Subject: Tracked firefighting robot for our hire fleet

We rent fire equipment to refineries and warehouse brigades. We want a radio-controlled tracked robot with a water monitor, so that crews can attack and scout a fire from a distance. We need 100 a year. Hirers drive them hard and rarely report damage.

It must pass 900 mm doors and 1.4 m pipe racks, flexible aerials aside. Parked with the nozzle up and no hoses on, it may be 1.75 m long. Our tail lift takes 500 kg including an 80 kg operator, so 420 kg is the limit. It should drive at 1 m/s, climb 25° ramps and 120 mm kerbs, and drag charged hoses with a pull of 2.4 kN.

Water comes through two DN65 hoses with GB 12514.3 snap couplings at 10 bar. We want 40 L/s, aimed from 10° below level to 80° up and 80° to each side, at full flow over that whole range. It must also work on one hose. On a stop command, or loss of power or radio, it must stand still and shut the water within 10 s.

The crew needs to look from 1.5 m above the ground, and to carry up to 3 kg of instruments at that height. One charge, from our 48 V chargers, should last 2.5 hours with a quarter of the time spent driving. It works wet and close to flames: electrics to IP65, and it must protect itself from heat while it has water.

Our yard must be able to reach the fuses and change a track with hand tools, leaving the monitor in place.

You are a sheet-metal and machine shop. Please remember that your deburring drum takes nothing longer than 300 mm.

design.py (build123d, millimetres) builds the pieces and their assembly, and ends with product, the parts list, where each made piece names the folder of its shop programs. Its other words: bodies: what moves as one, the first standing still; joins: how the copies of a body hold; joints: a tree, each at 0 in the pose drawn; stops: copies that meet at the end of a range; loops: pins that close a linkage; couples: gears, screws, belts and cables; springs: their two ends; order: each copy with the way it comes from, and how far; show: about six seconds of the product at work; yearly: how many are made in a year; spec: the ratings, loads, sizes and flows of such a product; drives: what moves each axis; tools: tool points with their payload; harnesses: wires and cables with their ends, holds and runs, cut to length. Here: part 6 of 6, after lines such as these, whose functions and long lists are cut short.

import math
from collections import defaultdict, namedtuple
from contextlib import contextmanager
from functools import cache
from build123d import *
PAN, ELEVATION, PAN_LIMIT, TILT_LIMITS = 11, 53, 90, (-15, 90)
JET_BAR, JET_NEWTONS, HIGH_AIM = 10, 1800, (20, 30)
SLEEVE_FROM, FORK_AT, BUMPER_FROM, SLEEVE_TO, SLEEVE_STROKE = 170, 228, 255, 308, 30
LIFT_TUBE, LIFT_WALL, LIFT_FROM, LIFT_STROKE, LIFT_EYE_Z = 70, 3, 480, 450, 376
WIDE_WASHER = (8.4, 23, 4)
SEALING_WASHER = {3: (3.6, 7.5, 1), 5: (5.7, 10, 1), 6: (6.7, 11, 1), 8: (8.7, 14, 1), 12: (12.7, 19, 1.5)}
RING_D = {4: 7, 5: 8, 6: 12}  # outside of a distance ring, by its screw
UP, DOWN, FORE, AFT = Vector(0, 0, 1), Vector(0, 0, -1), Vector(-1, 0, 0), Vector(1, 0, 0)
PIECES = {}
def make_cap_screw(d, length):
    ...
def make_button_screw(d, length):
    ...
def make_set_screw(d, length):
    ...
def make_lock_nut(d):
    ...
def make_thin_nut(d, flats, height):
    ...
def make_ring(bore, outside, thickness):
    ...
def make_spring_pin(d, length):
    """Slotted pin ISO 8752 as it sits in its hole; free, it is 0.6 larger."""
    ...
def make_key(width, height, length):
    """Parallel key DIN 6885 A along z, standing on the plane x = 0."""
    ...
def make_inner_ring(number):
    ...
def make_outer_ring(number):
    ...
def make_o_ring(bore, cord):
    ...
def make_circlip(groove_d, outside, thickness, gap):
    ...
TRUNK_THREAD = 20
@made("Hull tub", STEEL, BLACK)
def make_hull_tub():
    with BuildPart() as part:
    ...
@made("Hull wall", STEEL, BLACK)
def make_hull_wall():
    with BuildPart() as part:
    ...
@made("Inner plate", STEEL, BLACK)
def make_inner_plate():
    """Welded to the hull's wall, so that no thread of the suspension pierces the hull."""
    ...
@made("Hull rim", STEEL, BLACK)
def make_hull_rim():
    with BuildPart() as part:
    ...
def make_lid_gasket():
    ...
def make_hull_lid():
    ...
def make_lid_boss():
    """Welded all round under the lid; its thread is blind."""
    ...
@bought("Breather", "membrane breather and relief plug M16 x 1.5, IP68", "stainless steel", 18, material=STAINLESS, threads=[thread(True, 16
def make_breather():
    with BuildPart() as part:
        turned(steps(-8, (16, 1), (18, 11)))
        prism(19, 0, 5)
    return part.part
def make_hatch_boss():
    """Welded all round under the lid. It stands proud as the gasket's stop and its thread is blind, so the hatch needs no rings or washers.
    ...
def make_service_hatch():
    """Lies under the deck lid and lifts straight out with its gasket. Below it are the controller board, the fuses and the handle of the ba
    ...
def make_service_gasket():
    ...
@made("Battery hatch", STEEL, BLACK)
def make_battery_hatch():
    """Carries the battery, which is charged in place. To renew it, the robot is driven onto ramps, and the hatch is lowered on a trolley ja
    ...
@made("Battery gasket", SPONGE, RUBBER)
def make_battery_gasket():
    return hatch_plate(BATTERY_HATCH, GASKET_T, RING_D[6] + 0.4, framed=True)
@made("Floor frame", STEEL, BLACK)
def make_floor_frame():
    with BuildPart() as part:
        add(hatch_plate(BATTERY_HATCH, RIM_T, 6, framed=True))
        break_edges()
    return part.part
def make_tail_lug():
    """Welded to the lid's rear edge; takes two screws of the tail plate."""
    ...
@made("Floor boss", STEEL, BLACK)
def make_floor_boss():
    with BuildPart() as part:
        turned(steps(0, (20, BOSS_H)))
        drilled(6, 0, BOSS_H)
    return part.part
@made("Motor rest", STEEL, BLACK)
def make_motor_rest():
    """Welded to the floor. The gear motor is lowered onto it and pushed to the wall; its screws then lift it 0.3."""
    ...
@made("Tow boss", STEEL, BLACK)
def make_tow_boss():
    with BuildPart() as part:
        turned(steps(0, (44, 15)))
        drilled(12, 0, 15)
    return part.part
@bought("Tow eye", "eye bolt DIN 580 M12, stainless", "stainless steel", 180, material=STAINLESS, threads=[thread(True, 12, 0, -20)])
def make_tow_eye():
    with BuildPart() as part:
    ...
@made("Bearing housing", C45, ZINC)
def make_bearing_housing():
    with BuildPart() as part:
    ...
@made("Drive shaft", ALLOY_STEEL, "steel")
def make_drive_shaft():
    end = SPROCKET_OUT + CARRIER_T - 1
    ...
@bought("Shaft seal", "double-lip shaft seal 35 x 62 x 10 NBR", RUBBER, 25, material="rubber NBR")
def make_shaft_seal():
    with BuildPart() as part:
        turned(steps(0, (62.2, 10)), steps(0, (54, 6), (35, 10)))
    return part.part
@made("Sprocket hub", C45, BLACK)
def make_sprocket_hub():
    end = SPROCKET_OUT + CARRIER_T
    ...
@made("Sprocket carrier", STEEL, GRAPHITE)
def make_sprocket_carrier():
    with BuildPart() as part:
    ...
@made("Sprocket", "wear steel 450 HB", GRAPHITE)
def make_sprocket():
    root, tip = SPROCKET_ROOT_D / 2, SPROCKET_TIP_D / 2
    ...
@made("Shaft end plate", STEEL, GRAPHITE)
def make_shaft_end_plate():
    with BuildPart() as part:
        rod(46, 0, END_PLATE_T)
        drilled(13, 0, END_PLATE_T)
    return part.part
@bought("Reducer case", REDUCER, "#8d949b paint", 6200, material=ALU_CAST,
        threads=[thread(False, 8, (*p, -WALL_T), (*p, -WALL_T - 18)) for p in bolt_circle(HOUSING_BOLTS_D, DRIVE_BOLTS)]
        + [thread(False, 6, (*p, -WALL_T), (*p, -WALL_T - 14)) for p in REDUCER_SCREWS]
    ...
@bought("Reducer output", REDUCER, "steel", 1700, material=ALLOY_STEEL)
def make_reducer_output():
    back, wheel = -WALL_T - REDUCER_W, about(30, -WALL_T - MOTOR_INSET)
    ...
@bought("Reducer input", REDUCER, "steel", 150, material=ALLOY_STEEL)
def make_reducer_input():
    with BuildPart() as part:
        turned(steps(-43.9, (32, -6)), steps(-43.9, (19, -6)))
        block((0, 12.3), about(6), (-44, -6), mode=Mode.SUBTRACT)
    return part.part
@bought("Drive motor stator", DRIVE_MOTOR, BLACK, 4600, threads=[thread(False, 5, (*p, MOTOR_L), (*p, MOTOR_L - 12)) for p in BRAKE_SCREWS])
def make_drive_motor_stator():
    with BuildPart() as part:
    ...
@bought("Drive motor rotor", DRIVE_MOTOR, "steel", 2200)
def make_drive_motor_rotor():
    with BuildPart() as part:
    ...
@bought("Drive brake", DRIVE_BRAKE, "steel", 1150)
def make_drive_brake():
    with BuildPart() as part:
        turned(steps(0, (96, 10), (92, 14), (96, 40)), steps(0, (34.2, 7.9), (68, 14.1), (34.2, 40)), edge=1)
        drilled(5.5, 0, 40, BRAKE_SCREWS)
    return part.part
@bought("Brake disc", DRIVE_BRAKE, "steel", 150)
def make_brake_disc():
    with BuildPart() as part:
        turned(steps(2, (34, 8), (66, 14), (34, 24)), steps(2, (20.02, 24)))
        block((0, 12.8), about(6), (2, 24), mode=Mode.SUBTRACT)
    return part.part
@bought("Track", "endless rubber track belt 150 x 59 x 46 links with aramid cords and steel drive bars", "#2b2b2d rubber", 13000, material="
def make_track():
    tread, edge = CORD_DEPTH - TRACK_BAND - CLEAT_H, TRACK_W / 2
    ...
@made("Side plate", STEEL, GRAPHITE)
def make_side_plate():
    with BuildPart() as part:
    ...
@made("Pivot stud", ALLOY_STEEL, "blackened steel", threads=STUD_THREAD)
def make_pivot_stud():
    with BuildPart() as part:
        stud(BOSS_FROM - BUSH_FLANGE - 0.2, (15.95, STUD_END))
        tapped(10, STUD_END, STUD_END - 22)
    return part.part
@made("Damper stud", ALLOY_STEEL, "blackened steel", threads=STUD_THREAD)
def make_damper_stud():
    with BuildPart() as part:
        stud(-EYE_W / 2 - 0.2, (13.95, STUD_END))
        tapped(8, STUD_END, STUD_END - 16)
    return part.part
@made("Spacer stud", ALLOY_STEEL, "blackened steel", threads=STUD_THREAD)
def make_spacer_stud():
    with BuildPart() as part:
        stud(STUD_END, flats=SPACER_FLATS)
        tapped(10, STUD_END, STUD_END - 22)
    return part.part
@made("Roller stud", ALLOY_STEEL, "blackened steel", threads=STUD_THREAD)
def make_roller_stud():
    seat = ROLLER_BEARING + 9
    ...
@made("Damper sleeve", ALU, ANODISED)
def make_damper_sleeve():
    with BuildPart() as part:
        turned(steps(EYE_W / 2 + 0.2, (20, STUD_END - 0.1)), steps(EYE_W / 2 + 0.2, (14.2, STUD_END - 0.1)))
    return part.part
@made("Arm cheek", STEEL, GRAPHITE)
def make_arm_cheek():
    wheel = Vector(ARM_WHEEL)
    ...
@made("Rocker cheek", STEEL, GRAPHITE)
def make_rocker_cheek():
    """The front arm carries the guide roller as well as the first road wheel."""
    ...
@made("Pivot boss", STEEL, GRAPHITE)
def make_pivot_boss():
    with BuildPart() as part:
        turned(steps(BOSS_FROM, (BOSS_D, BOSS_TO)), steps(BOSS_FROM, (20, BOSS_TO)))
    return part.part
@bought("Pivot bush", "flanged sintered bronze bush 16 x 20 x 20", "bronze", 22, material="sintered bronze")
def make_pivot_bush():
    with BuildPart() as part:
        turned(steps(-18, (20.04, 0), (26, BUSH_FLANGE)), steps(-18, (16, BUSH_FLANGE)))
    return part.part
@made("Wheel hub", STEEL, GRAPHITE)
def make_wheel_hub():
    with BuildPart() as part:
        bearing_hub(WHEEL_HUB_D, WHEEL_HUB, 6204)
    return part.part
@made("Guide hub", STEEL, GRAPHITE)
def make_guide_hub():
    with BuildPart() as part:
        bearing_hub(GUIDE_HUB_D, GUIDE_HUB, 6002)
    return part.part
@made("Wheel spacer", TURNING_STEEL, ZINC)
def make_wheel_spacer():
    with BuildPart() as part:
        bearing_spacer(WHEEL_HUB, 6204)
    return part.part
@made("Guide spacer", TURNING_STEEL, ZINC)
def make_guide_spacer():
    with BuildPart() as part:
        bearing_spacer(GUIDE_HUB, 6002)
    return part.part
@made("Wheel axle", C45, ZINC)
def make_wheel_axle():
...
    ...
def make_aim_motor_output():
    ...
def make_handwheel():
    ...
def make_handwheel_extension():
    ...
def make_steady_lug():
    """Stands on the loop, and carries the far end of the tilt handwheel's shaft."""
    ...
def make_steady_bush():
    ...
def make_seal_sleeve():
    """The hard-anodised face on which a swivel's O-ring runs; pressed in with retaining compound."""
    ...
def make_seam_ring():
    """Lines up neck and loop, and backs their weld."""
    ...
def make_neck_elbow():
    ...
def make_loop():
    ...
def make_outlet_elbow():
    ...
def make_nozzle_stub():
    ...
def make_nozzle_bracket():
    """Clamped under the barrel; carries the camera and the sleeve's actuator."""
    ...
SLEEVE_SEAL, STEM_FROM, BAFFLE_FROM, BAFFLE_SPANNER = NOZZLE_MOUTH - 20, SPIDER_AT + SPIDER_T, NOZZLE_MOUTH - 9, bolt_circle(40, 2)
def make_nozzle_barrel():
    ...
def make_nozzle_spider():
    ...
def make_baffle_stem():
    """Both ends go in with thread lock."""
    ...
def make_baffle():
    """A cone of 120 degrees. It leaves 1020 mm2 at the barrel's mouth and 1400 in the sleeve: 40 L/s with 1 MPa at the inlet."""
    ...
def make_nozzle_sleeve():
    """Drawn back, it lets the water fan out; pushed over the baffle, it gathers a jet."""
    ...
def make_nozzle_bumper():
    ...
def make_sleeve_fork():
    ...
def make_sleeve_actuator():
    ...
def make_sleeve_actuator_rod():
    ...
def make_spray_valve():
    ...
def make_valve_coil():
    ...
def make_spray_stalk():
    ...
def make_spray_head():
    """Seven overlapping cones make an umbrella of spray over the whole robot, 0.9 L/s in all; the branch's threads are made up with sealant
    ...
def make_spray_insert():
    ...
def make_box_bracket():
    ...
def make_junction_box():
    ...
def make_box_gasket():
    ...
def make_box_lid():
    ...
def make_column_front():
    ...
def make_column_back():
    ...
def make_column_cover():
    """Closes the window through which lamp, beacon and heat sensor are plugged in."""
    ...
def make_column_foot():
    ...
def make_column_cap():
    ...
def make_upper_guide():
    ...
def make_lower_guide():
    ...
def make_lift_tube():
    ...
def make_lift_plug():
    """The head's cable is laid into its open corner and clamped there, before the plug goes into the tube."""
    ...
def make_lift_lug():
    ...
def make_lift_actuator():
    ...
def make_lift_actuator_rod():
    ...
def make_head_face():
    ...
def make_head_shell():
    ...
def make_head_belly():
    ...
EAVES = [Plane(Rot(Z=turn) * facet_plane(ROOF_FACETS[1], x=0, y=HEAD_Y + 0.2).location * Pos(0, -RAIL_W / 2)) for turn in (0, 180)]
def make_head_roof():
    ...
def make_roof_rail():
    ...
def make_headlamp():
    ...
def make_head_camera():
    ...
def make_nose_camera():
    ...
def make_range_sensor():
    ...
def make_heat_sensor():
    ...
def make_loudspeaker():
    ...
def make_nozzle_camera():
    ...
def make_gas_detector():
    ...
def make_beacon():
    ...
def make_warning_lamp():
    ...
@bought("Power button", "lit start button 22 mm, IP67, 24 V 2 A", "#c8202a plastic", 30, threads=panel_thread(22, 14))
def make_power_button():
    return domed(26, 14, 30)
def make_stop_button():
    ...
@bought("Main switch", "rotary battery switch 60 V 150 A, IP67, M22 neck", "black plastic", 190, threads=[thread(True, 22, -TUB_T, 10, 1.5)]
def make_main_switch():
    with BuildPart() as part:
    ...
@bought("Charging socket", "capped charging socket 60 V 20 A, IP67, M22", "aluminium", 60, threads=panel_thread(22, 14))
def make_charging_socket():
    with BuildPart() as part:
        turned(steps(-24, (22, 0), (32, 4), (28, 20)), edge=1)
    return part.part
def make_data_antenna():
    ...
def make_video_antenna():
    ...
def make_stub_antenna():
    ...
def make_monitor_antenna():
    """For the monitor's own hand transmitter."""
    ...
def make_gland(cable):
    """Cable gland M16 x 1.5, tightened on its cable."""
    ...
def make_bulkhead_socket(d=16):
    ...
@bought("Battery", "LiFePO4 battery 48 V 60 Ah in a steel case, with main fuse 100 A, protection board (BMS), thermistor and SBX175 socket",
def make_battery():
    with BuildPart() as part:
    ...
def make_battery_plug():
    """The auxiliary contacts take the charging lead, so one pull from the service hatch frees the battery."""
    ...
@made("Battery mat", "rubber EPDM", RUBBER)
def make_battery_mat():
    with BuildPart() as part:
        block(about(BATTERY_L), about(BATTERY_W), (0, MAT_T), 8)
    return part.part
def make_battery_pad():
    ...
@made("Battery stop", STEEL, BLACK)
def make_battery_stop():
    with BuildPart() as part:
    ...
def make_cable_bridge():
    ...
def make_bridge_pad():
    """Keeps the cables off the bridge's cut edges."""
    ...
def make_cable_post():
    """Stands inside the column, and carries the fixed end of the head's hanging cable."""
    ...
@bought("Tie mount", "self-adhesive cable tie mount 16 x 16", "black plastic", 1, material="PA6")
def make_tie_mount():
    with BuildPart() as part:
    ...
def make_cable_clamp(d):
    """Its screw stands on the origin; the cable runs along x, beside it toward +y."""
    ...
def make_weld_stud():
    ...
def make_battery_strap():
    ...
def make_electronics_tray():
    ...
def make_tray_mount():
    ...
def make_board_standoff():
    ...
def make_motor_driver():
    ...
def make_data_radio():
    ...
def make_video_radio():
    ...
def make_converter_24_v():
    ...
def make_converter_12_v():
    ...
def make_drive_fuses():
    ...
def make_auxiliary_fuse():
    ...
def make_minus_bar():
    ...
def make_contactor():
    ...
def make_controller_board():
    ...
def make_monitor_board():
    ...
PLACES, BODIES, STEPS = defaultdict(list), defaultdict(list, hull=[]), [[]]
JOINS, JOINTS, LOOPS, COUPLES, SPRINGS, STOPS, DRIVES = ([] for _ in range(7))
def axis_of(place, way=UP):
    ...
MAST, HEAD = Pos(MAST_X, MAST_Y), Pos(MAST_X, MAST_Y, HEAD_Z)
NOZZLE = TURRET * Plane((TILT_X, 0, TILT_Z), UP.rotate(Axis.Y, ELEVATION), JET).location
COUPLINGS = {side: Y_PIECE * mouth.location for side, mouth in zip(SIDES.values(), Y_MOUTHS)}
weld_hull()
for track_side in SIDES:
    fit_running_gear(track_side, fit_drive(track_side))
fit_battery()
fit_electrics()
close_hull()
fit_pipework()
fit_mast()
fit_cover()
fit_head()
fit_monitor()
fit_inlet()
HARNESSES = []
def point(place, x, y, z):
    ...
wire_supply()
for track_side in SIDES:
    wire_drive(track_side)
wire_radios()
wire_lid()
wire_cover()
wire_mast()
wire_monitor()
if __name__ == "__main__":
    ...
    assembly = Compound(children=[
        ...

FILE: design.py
        *[at * make_battery_plug() for at in PLACES["Battery plug"]],  # Battery plug
        *[at * make_battery_strap() for at in PLACES["Battery strap"]],  # Battery strap
        *[at * make_battery_pad() for at in PLACES["Battery pad"]],  # Battery pad
        *[at * make_cap_screw(6, 12) for at in PLACES["Cap screw M6x12, thread lock"]],  # Cap screw M6x12, thread lock
        *[at * make_ring(*SEALING_WASHER[6]) for at in PLACES["Sealing washer M6"]],  # Sealing washer M6
        *[at * make_button_screw(6, 20) for at in PLACES["Button screw M6x20, thread lock"]],  # Button screw M6x20, thread lock
        *[at * make_tray_mount() for at in PLACES["Tray mount"]],  # Tray mount
        *[at * make_electronics_tray() for at in PLACES["Electronics tray"]],  # Electronics tray
        *[at * make_motor_driver() for at in PLACES["Motor driver"]],  # Motor driver
        *[at * make_data_radio() for at in PLACES["Data radio"]],  # Data radio
        *[at * make_video_radio() for at in PLACES["Video radio"]],  # Video radio
        *[at * make_converter_24_v() for at in PLACES["Converter 24 V"]],  # Converter 24 V
        *[at * make_converter_12_v() for at in PLACES["Converter 12 V"]],  # Converter 12 V
        *[at * make_drive_fuses() for at in PLACES["Drive fuses"]],  # Drive fuses
        *[at * make_auxiliary_fuse() for at in PLACES["Auxiliary fuse"]],  # Auxiliary fuse
        *[at * make_minus_bar() for at in PLACES["Minus bar"]],  # Minus bar
        *[at * make_contactor() for at in PLACES["Contactor"]],  # Contactor
        *[at * make_button_screw(4, 8) for at in PLACES["Button screw M4x8, thread lock"]],  # Button screw M4x8, thread lock
        *[at * make_cable_bridge() for at in PLACES["Cable bridge"]],  # Cable bridge
        *[at * make_bridge_pad() for at in PLACES["Bridge pad"]],  # Bridge pad
        *[at * make_board_standoff() for at in PLACES["Board standoff"]],  # Board standoff
        *[at * make_controller_board() for at in PLACES["Controller board"]],  # Controller board
        *[at * make_cap_screw(3, 6) for at in PLACES["Cap screw M3x6, thread lock"]],  # Cap screw M3x6, thread lock
        *[at * make_cap_screw(6, 10) for at in PLACES["Cap screw M6x10, thread lock"]],  # Cap screw M6x10, thread lock
        *[at * make_lid_gasket() for at in PLACES["Lid gasket"]],  # Lid gasket
        *[at * make_hull_lid() for at in PLACES["Hull lid"]],  # Hull lid
        *[at * make_lift_lug() for at in PLACES["Lift lug"]],  # Lift lug
        *[at * make_tail_lug() for at in PLACES["Tail lug"]],  # Tail lug
        *[at * make_lid_boss() for at in PLACES["Lid boss"]],  # Lid boss
        *[at * make_hatch_boss() for at in PLACES["Hatch boss"]],  # Hatch boss
        *[at * make_cable_post() for at in PLACES["Cable post"]],  # Cable post
        *[at * make_gland(5) for at in PLACES["Cable gland for 5 mm"]],  # Cable gland for 5 mm
        *[at * make_gland(3) for at in PLACES["Cable gland for 3 mm"]],  # Cable gland for 3 mm
        *[at * make_bulkhead_socket() for at in PLACES["Bulkhead socket 12-pin"]],  # Bulkhead socket 12-pin
        *[at * make_bulkhead_socket(TRUNK_THREAD) for at in PLACES["Bulkhead socket M17"]],  # Bulkhead socket M17
        *[at * make_bulkhead_socket() for at in PLACES["Bulkhead socket 3-pin"]],  # Bulkhead socket 3-pin
        *[at * make_thin_nut(TRUNK_THREAD, 24, 4) for at in PLACES["Panel nut M20"]],  # Panel nut M20
        *[at * make_bulkhead_socket() for at in PLACES["Bulkhead socket 4-pin"]],  # Bulkhead socket 4-pin
        *[at * make_bulkhead_socket() for at in PLACES["Bulkhead socket 8-pin"]],  # Bulkhead socket 8-pin
        *[at * make_bulkhead_socket() for at in PLACES["Bulkhead socket 5-pin"]],  # Bulkhead socket 5-pin
        *[at * make_cap_screw(6, 16) for at in PLACES["Cap screw M6x16, thread lock"]],  # Cap screw M6x16, thread lock
        *[at * make_service_gasket() for at in PLACES["Service gasket"]],  # Service gasket
        *[at * make_service_hatch() for at in PLACES["Service hatch"]],  # Service hatch
        *[at * make_main_pipe() for at in PLACES["Main pipe"]],  # Main pipe
        *[at * make_riser_pipe() for at in PLACES["Riser pipe"]],  # Riser pipe
        *[at * make_drip_boss() for at in PLACES["Drip boss"]],  # Drip boss
        *[at * make_valve_flange() for at in PLACES["Valve flange"]],  # Valve flange
        *[at * make_main_valve() for at in PLACES["Main valve"]],  # Main valve
        *[at * make_main_valve_disc() for at in PLACES["Main valve disc"]],  # Main valve disc
        *[at * make_cap_screw(8, 80) for at in PLACES["Cap screw M8x80, thread lock"]],  # Cap screw M8x80, thread lock
        *[at * make_riser_elbow() for at in PLACES["Riser elbow"]],  # Riser elbow
        *[at * make_inlet_adapter() for at in PLACES["Inlet adapter"]],  # Inlet adapter
        *[at * make_pipe_saddle() for at in PLACES["Pipe saddle"]],  # Pipe saddle
        *[at * make_riser_flange() for at in PLACES["Riser flange"]],  # Riser flange
        *[at * make_riser_leg() for at in PLACES["Riser leg"]],  # Riser leg
        *[at * make_pressure_transmitter() for at in PLACES["Pressure transmitter"]],  # Pressure transmitter
        *[at * make_cap_screw(8, 16) for at in PLACES["Cap screw M8x16, thread lock"]],  # Cap screw M8x16, thread lock
        *[at * make_lift_actuator() for at in PLACES["Lift actuator"]],  # Lift actuator
        *[at * make_lift_actuator_rod() for at in PLACES["Lift actuator rod"]],  # Lift actuator rod
        *[at * make_cap_screw(8, 45) for at in PLACES["Cap screw M8x45, thread lock"]],  # Cap screw M8x45, thread lock
        *[at * make_lift_tube() for at in PLACES["Lift tube"]],  # Lift tube
        *[at * make_lift_plug() for at in PLACES["Lift plug"]],  # Lift plug
        *[at * make_spring_pin(10, LIFT_TUBE) for at in PLACES["Spring pin 10x70"]],  # Spring pin 10x70
        *[at * make_column_back() for at in PLACES["Column back"]],  # Column back
        *[at * make_column_front() for at in PLACES["Column front"]],  # Column front
        *[at * make_thin_nut(22, 26, 4) for at in PLACES["Weld nut M22"]],  # Weld nut M22
        *[at * make_column_foot() for at in PLACES["Column foot"]],  # Column foot
        *[at * make_column_cap() for at in PLACES["Column cap"]],  # Column cap
        *[at * make_lower_guide() for at in PLACES["Lower guide"]],  # Lower guide
        *[at * make_upper_guide() for at in PLACES["Upper guide"]],  # Upper guide
        *[at * make_ring(5.3, RING_D[5], 10) for at in PLACES["Distance ring 5x10"]],  # Distance ring 5x10
        *[at * make_button_screw(5, 16) for at in PLACES["Button screw M5x16, thread lock"]],  # Button screw M5x16, thread lock
        *[at * make_deck() for at in PLACES["Deck"]],  # Deck
        *[at * make_deck_ledge() for at in PLACES["Deck ledge"]],  # Deck ledge
        *[at * make_front_ledge() for at in PLACES["Front ledge"]],  # Front ledge
        *[at * make_shoulder_ledge() for at in PLACES["Shoulder ledge"]],  # Shoulder ledge
        *[at * make_nose_frame() for at in PLACES["Nose frame"]],  # Nose frame
        *[at * make_cover_foot() for at in PLACES["Cover foot"]],  # Cover foot
        *[at * make_ring(*WIDE_WASHER) for at in PLACES["Wide washer M8"]],  # Wide washer M8
        *[at * make_nose_hook() for at in PLACES["Nose hook"]],  # Nose hook
        *[at * make_left_cover_side() for at in PLACES["Left cover side"]],  # Left cover side
        *[at * make_right_cover_side() for at in PLACES["Right cover side"]],  # Right cover side
        *[at * make_cover_wing() for at in PLACES["Cover wing"]],  # Cover wing
        *[at * make_vent_strip() for at in PLACES["Vent strip"]],  # Vent strip
        *[at * make_cover_gusset() for at in PLACES["Cover gusset"]],  # Cover gusset
        *[at * make_nose_plate() for at in PLACES["Nose plate"]],  # Nose plate
        *[at * make_tail_plate() for at in PLACES["Tail plate"]],  # Tail plate

        *[at * make_nose_panel() for at in PLACES["Nose panel"]],  # Nose panel
        *[at * make_loudspeaker() for at in PLACES["Loudspeaker"]],  # Loudspeaker
        *[at * make_headlamp() for at in PLACES["Headlamp"]],  # Headlamp
        *[at * make_thin_nut(50, 56, 4) for at in PLACES["Panel nut M50"]],  # Panel nut M50
        *[at * make_range_sensor() for at in PLACES["Range sensor"]],  # Range sensor
        *[at * make_thin_nut(30, 36, 4) for at in PLACES["Panel nut M30"]],  # Panel nut M30
        *[at * make_nose_camera() for at in PLACES["Nose camera"]],  # Nose camera
        *[at * make_stop_button() for at in PLACES["Stop button"]],  # Stop button
        *[at * make_warning_lamp() for at in PLACES["Warning lamp"]],  # Warning lamp
        *[at * make_stub_antenna() for at in PLACES["Stub antenna"]],  # Stub antenna
        *[at * make_thin_nut(12, 16, 4) for at in PLACES["Panel nut M12"]],  # Panel nut M12
        *[at * make_data_antenna() for at in PLACES["Data antenna"]],  # Data antenna
        *[at * make_video_antenna() for at in PLACES["Video antenna"]],  # Video antenna
        *[at * make_button_screw(6, 12) for at in PLACES["Button screw M6x12, thread lock"]],  # Button screw M6x12, thread lock
        *[at * make_beacon() for at in PLACES["Beacon"]],  # Beacon
        *[at * make_deck_lid() for at in PLACES["Deck lid"]],  # Deck lid
        *[at * make_button_screw(5, 8) for at in PLACES["Button screw M5x8, thread lock"]],  # Button screw M5x8, thread lock
        *[at * make_column_cover() for at in PLACES["Column cover"]],  # Column cover
        *[at * make_heat_sensor() for at in PLACES["Heat sensor"]],  # Heat sensor
        *[at * make_head_belly() for at in PLACES["Head belly"]],  # Head belly
        *[at * make_head_shell() for at in PLACES["Head shell"]],  # Head shell
        *[at * make_head_face() for at in PLACES["Head face"]],  # Head face
        *[at * make_roof_rail() for at in PLACES["Roof rail"]],  # Roof rail
        *[at * make_gas_detector() for at in PLACES["Gas detector"]],  # Gas detector
        *[at * make_head_camera() for at in PLACES["Head camera"]],  # Head camera
        *[at * make_head_roof() for at in PLACES["Head roof"]],  # Head roof
        *[at * make_pan_spindle() for at in PLACES["Pan spindle"]],  # Pan spindle
        *[at * make_plinth() for at in PLACES["Plinth"]],  # Plinth
        *[at * make_stop_lug() for at in PLACES["Stop lug"]],  # Stop lug
        *[at * make_o_ring(88, 2.5) for at in PLACES["O-ring 88x2.5"]],  # O-ring 88x2.5
        *[at * make_cable_clamp(4) for at in PLACES["Cable clamp 4"]],  # Cable clamp 4
        *[at * make_cable_clamp(5.2) for at in PLACES["Cable clamp 5.2"]],  # Cable clamp 5.2
        *[at * make_cable_clamp(6) for at in PLACES["Cable clamp 6"]],  # Cable clamp 6
        *[at * make_cable_clamp(13) for at in PLACES["Cable clamp 13"]],  # Cable clamp 13
        *[at * make_cable_clamp(18) for at in PLACES["Cable clamp 18"]],  # Cable clamp 18
        *[at * make_button_screw(4, 6) for at in PLACES["Button screw M4x6, thread lock"]],  # Button screw M4x6, thread lock
        *[at * make_button_screw(4, 12) for at in PLACES["Button screw M4x12, thread lock"]],  # Button screw M4x12, thread lock
        *[at * make_weld_stud() for at in PLACES["Weld stud M4x10"]],  # Weld stud M4x10
        *[at * make_lock_nut(4) for at in PLACES["Lock nut M4"]],  # Lock nut M4
        *[at * make_cap_screw(16, 40) for at in PLACES["Cap screw M16x40, thread lock"]],  # Cap screw M16x40, thread lock
        *[at * make_swivel_cover() for at in PLACES["Swivel cover"]],  # Swivel cover
        *[at * make_inner_ring(6914) for at in PLACES["Bearing 6914 inner ring"]],  # Bearing 6914 inner ring
        *[at * make_outer_ring(6914) for at in PLACES["Bearing 6914 outer ring"]],  # Bearing 6914 outer ring
        *[at * make_key(8, 5, 20) for at in PLACES["Parallel key 8x5x20"]],  # Parallel key 8x5x20
        *[at * make_worm_wheel() for at in PLACES["Worm wheel"]],  # Worm wheel
        *[at * make_circlip(67, 77, 2.5, 6) for at in PLACES["Circlip 70"]],  # Circlip 70
        *[at * make_o_ring(66, 2.5) for at in PLACES["O-ring 66x2.5"]],  # O-ring 66x2.5
        *[at * make_gear_housing() for at in PLACES["Gear housing"]],  # Gear housing
        *[at * make_set_screw(6, 40) for at in PLACES["Set screw M6x40, thread lock"]],  # Set screw M6x40, thread lock
        *[at * make_ring(6.4, RING_D[6], STOP_H) for at in PLACES["Distance ring 6x16"]],  # Distance ring 6x16
        *[at * make_lock_nut(6) for at in PLACES["Lock nut M6"]],  # Lock nut M6
        *[at * make_worm() for at in PLACES["Worm"]],  # Worm
        *[at * make_inner_ring(6201) for at in PLACES["Bearing 6201 inner ring"]],  # Bearing 6201 inner ring
        *[at * make_outer_ring(6201) for at in PLACES["Bearing 6201 outer ring"]],  # Bearing 6201 outer ring
        *[at * make_worm_plug() for at in PLACES["Worm plug"]],  # Worm plug
        *[at * make_aim_motor() for at in PLACES["Aim motor"]],  # Aim motor
        *[at * make_aim_motor_output() for at in PLACES["Aim motor output"]],  # Aim motor output
        *[at * make_cap_screw(4, 60) for at in PLACES["Cap screw M4x60, thread lock"]],  # Cap screw M4x60, thread lock
        *[at * make_handwheel() for at in PLACES["Handwheel"]],  # Handwheel
        *[at * make_set_screw(5, 8) for at in PLACES["Set screw M5x8, thread lock"]],  # Set screw M5x8, thread lock
        *[at * make_neck_elbow() for at in PLACES["Neck elbow"]],  # Neck elbow
        *[at * make_seam_ring() for at in PLACES["Seam ring"]],  # Seam ring
        *[at * make_loop() for at in PLACES["Loop"]],  # Loop
        *[at * make_steady_lug() for at in PLACES["Steady lug"]],  # Steady lug
        *[at * make_seal_sleeve() for at in PLACES["Seal sleeve"]],  # Seal sleeve
        *[at * make_outlet_elbow() for at in PLACES["Outlet elbow"]],  # Outlet elbow
        *[at * make_nozzle_stub() for at in PLACES["Nozzle stub"]],  # Nozzle stub
        *[at * make_tilt_spindle() for at in PLACES["Tilt spindle"]],  # Tilt spindle
        *[at * make_cap_screw(5, 65) for at in PLACES["Cap screw M5x65, thread lock"]],  # Cap screw M5x65, thread lock
        *[at * make_handwheel_extension() for at in PLACES["Handwheel extension"]],  # Handwheel extension
        *[at * make_steady_bush() for at in PLACES["Steady bush"]],  # Steady bush
        *[at * make_nozzle_bracket() for at in PLACES["Nozzle bracket"]],  # Nozzle bracket
        *[at * make_nozzle_barrel() for at in PLACES["Nozzle barrel"]],  # Nozzle barrel
        *[at * make_o_ring(75, 2.5) for at in PLACES["O-ring 75x2.5"]],  # O-ring 75x2.5
        *[at * make_nozzle_spider() for at in PLACES["Nozzle spider"]],  # Nozzle spider
        *[at * make_baffle_stem() for at in PLACES["Baffle stem"]],  # Baffle stem
        *[at * make_baffle() for at in PLACES["Baffle"]],  # Baffle
        *[at * make_nozzle_sleeve() for at in PLACES["Nozzle sleeve"]],  # Nozzle sleeve
        *[at * make_nozzle_bumper() for at in PLACES["Nozzle bumper"]],  # Nozzle bumper
        *[at * make_sleeve_actuator() for at in PLACES["Sleeve actuator"]],  # Sleeve actuator
        *[at * make_sleeve_actuator_rod() for at in PLACES["Sleeve actuator rod"]],  # Sleeve actuator rod
        *[at * make_sleeve_fork() for at in PLACES["Sleeve fork"]],  # Sleeve fork
        *[at * make_nozzle_camera() for at in PLACES["Nozzle camera"]],  # Nozzle camera
        *[at * make_cap_screw(4, 12) for at in PLACES["Cap screw M4x12, thread lock"]],  # Cap screw M4x12, thread lock
        *[at * make_cap_screw(5, 70) for at in PLACES["Cap screw M5x70, thread lock"]],  # Cap screw M5x70, thread lock
        *[at * make_lock_nut(5) for at in PLACES["Lock nut M5"]],  # Lock nut M5
        *[at * make_spray_valve() for at in PLACES["Spray valve"]],  # Spray valve
        *[at * make_valve_coil() for at in PLACES["Valve coil"]],  # Valve coil
        *[at * make_spray_stalk() for at in PLACES["Spray stalk"]],  # Spray stalk
        *[at * make_spray_head() for at in PLACES["Spray head"]],  # Spray head
        *[at * make_spray_insert() for at in PLACES["Spray insert"]],  # Spray insert
        *[at * make_box_bracket() for at in PLACES["Box bracket"]],  # Box bracket
        *[at * make_cap_screw(5, 12) for at in PLACES["Cap screw M5x12, thread lock"]],  # Cap screw M5x12, thread lock
        *[at * make_junction_box() for at in PLACES["Junction box"]],  # Junction box
        *[at * make_monitor_antenna() for at in PLACES["Monitor antenna"]],  # Monitor antenna
        *[at * make_gland(7.5) for at in PLACES["Cable gland for 7.5 mm"]],  # Cable gland for 7.5 mm
        *[at * make_gland(6) for at in PLACES["Cable gland for 6 mm"]],  # Cable gland for 6 mm
        *[at * make_gland(4) for at in PLACES["Cable gland for 4 mm"]],  # Cable gland for 4 mm
        *[at * make_ring(*SEALING_WASHER[5]) for at in PLACES["Sealing washer M5"]],  # Sealing washer M5
        *[at * make_button_screw(5, 10) for at in PLACES["Button screw M5x10, thread lock"]],  # Button screw M5x10, thread lock
        *[at * make_ring(*SEALING_WASHER[3]) for at in PLACES["Sealing washer M3"]],  # Sealing washer M3
        *[at * make_monitor_board() for at in PLACES["Monitor board"]],  # Monitor board
        *[at * make_box_gasket() for at in PLACES["Box gasket"]],  # Box gasket
        *[at * make_ring(4.3, RING_D[4], 2.5) for at in PLACES["Distance ring 4x2.5"]],  # Distance ring 4x2.5
        *[at * make_box_lid() for at in PLACES["Box lid"]],  # Box lid
        *[at * make_cap_screw(4, 16) for at in PLACES["Cap screw M4x16, thread lock"]],  # Cap screw M4x16, thread lock
        *[at * make_inlet_swivel() for at in PLACES["Inlet swivel"]],  # Inlet swivel
        *[at * make_swivel_collar() for at in PLACES["Swivel collar"]],  # Swivel collar
        *[at * make_y_piece() for at in PLACES["Y piece"]],  # Y piece
        *[at * make_inlet_neck() for at in PLACES["Inlet neck"]],  # Inlet neck
        *[at * make_branch_socket() for at in PLACES["Branch socket"]],  # Branch socket
        *[at * make_gauge_plug() for at in PLACES["Gauge plug"]],  # Gauge plug
        *[at * make_vent_plug() for at in PLACES["Vent plug"]],  # Vent plug
        *[at * make_drain_valve() for at in PLACES["Drain valve"]],  # Drain valve
        *[at * make_check_valve() for at in PLACES["Check valve"]],  # Check valve
        *[at * make_check_flap() for at in PLACES["Check flap"]],  # Check flap
        *[at * make_hose_coupling() for at in PLACES["Hose coupling"]],  # Hose coupling
        *[at * make_push_ring() for at in PLACES["Push ring"]],  # Push ring
    ])

product = {
    "name": "Tracked firefighting robot",
    "yearly": 100,
    "pieces": PIECES,
    "bodies": BODIES,
    "joins": JOINS,
    "joints": JOINTS,
    "loops": LOOPS,
    "couples": COUPLES,
    "springs": SPRINGS,
    "stops": STOPS,
    "drives": DRIVES,
    "tools": [{"on": "Roof rail-1", "at": (HEAD * EAVES[0].location).position, "payload_kg": 3}],
    "harnesses": HARNESSES,
    "order": STEPS[0],
    "show": [
        {"move": {"left drive": 360, "right drive": 360}, "seconds": 1.5},
        {"move": {"left drive": 540, "right drive": 180}, "seconds": 1},
        {"move": {"lift": LIFT_STROKE, "tilt": HIGH_AIM[1] - ELEVATION}, "seconds": 1.5},
        {"move": {"pan": -60, "sleeve": SLEEVE_STROKE, "main valve": 90}, "seconds": 1},
        {"move": {"pan": 40, "tilt": 10}, "seconds": 1.5},
        {"move": {"pan": 0, "tilt": 0, "sleeve": 0, "lift": 0, "main valve": 0}, "seconds": 1.5},
    ],
    "spec": {
        "grams": 330000, "size": [None, 820, None], "volts": 48, "watts": 3300, "run_hours": 2.5, "ip": 65, "use": "vehicle, outdoor, wet",
        "flows": [{"of": "water", "bar": JET_BAR, "in": point(at, 0, 0, COUPLING_END - 10), "out": point(NOZZLE, 20, 0, BAFFLE_FROM - 10),
                   "open": {**flaps, "main valve": 90}, "shut": {**flaps, "main valve": 0}}
                  for side, at in COUPLINGS.items() for flaps in [{f"{side} flap {k}": 90 for k in (1, 2)}]],
        "loads": [{"on": "Nozzle barrel-1", "newtons": JET_NEWTONS, "way": -axis_of(NOZZLE)}, {"on": "Y piece-1", "newtons": 2400, "way": AFT},
                  {"in": "Main pipe-1", "bar": JET_BAR}, {"in": "Loop-1", "bar": JET_BAR}],
    },
}
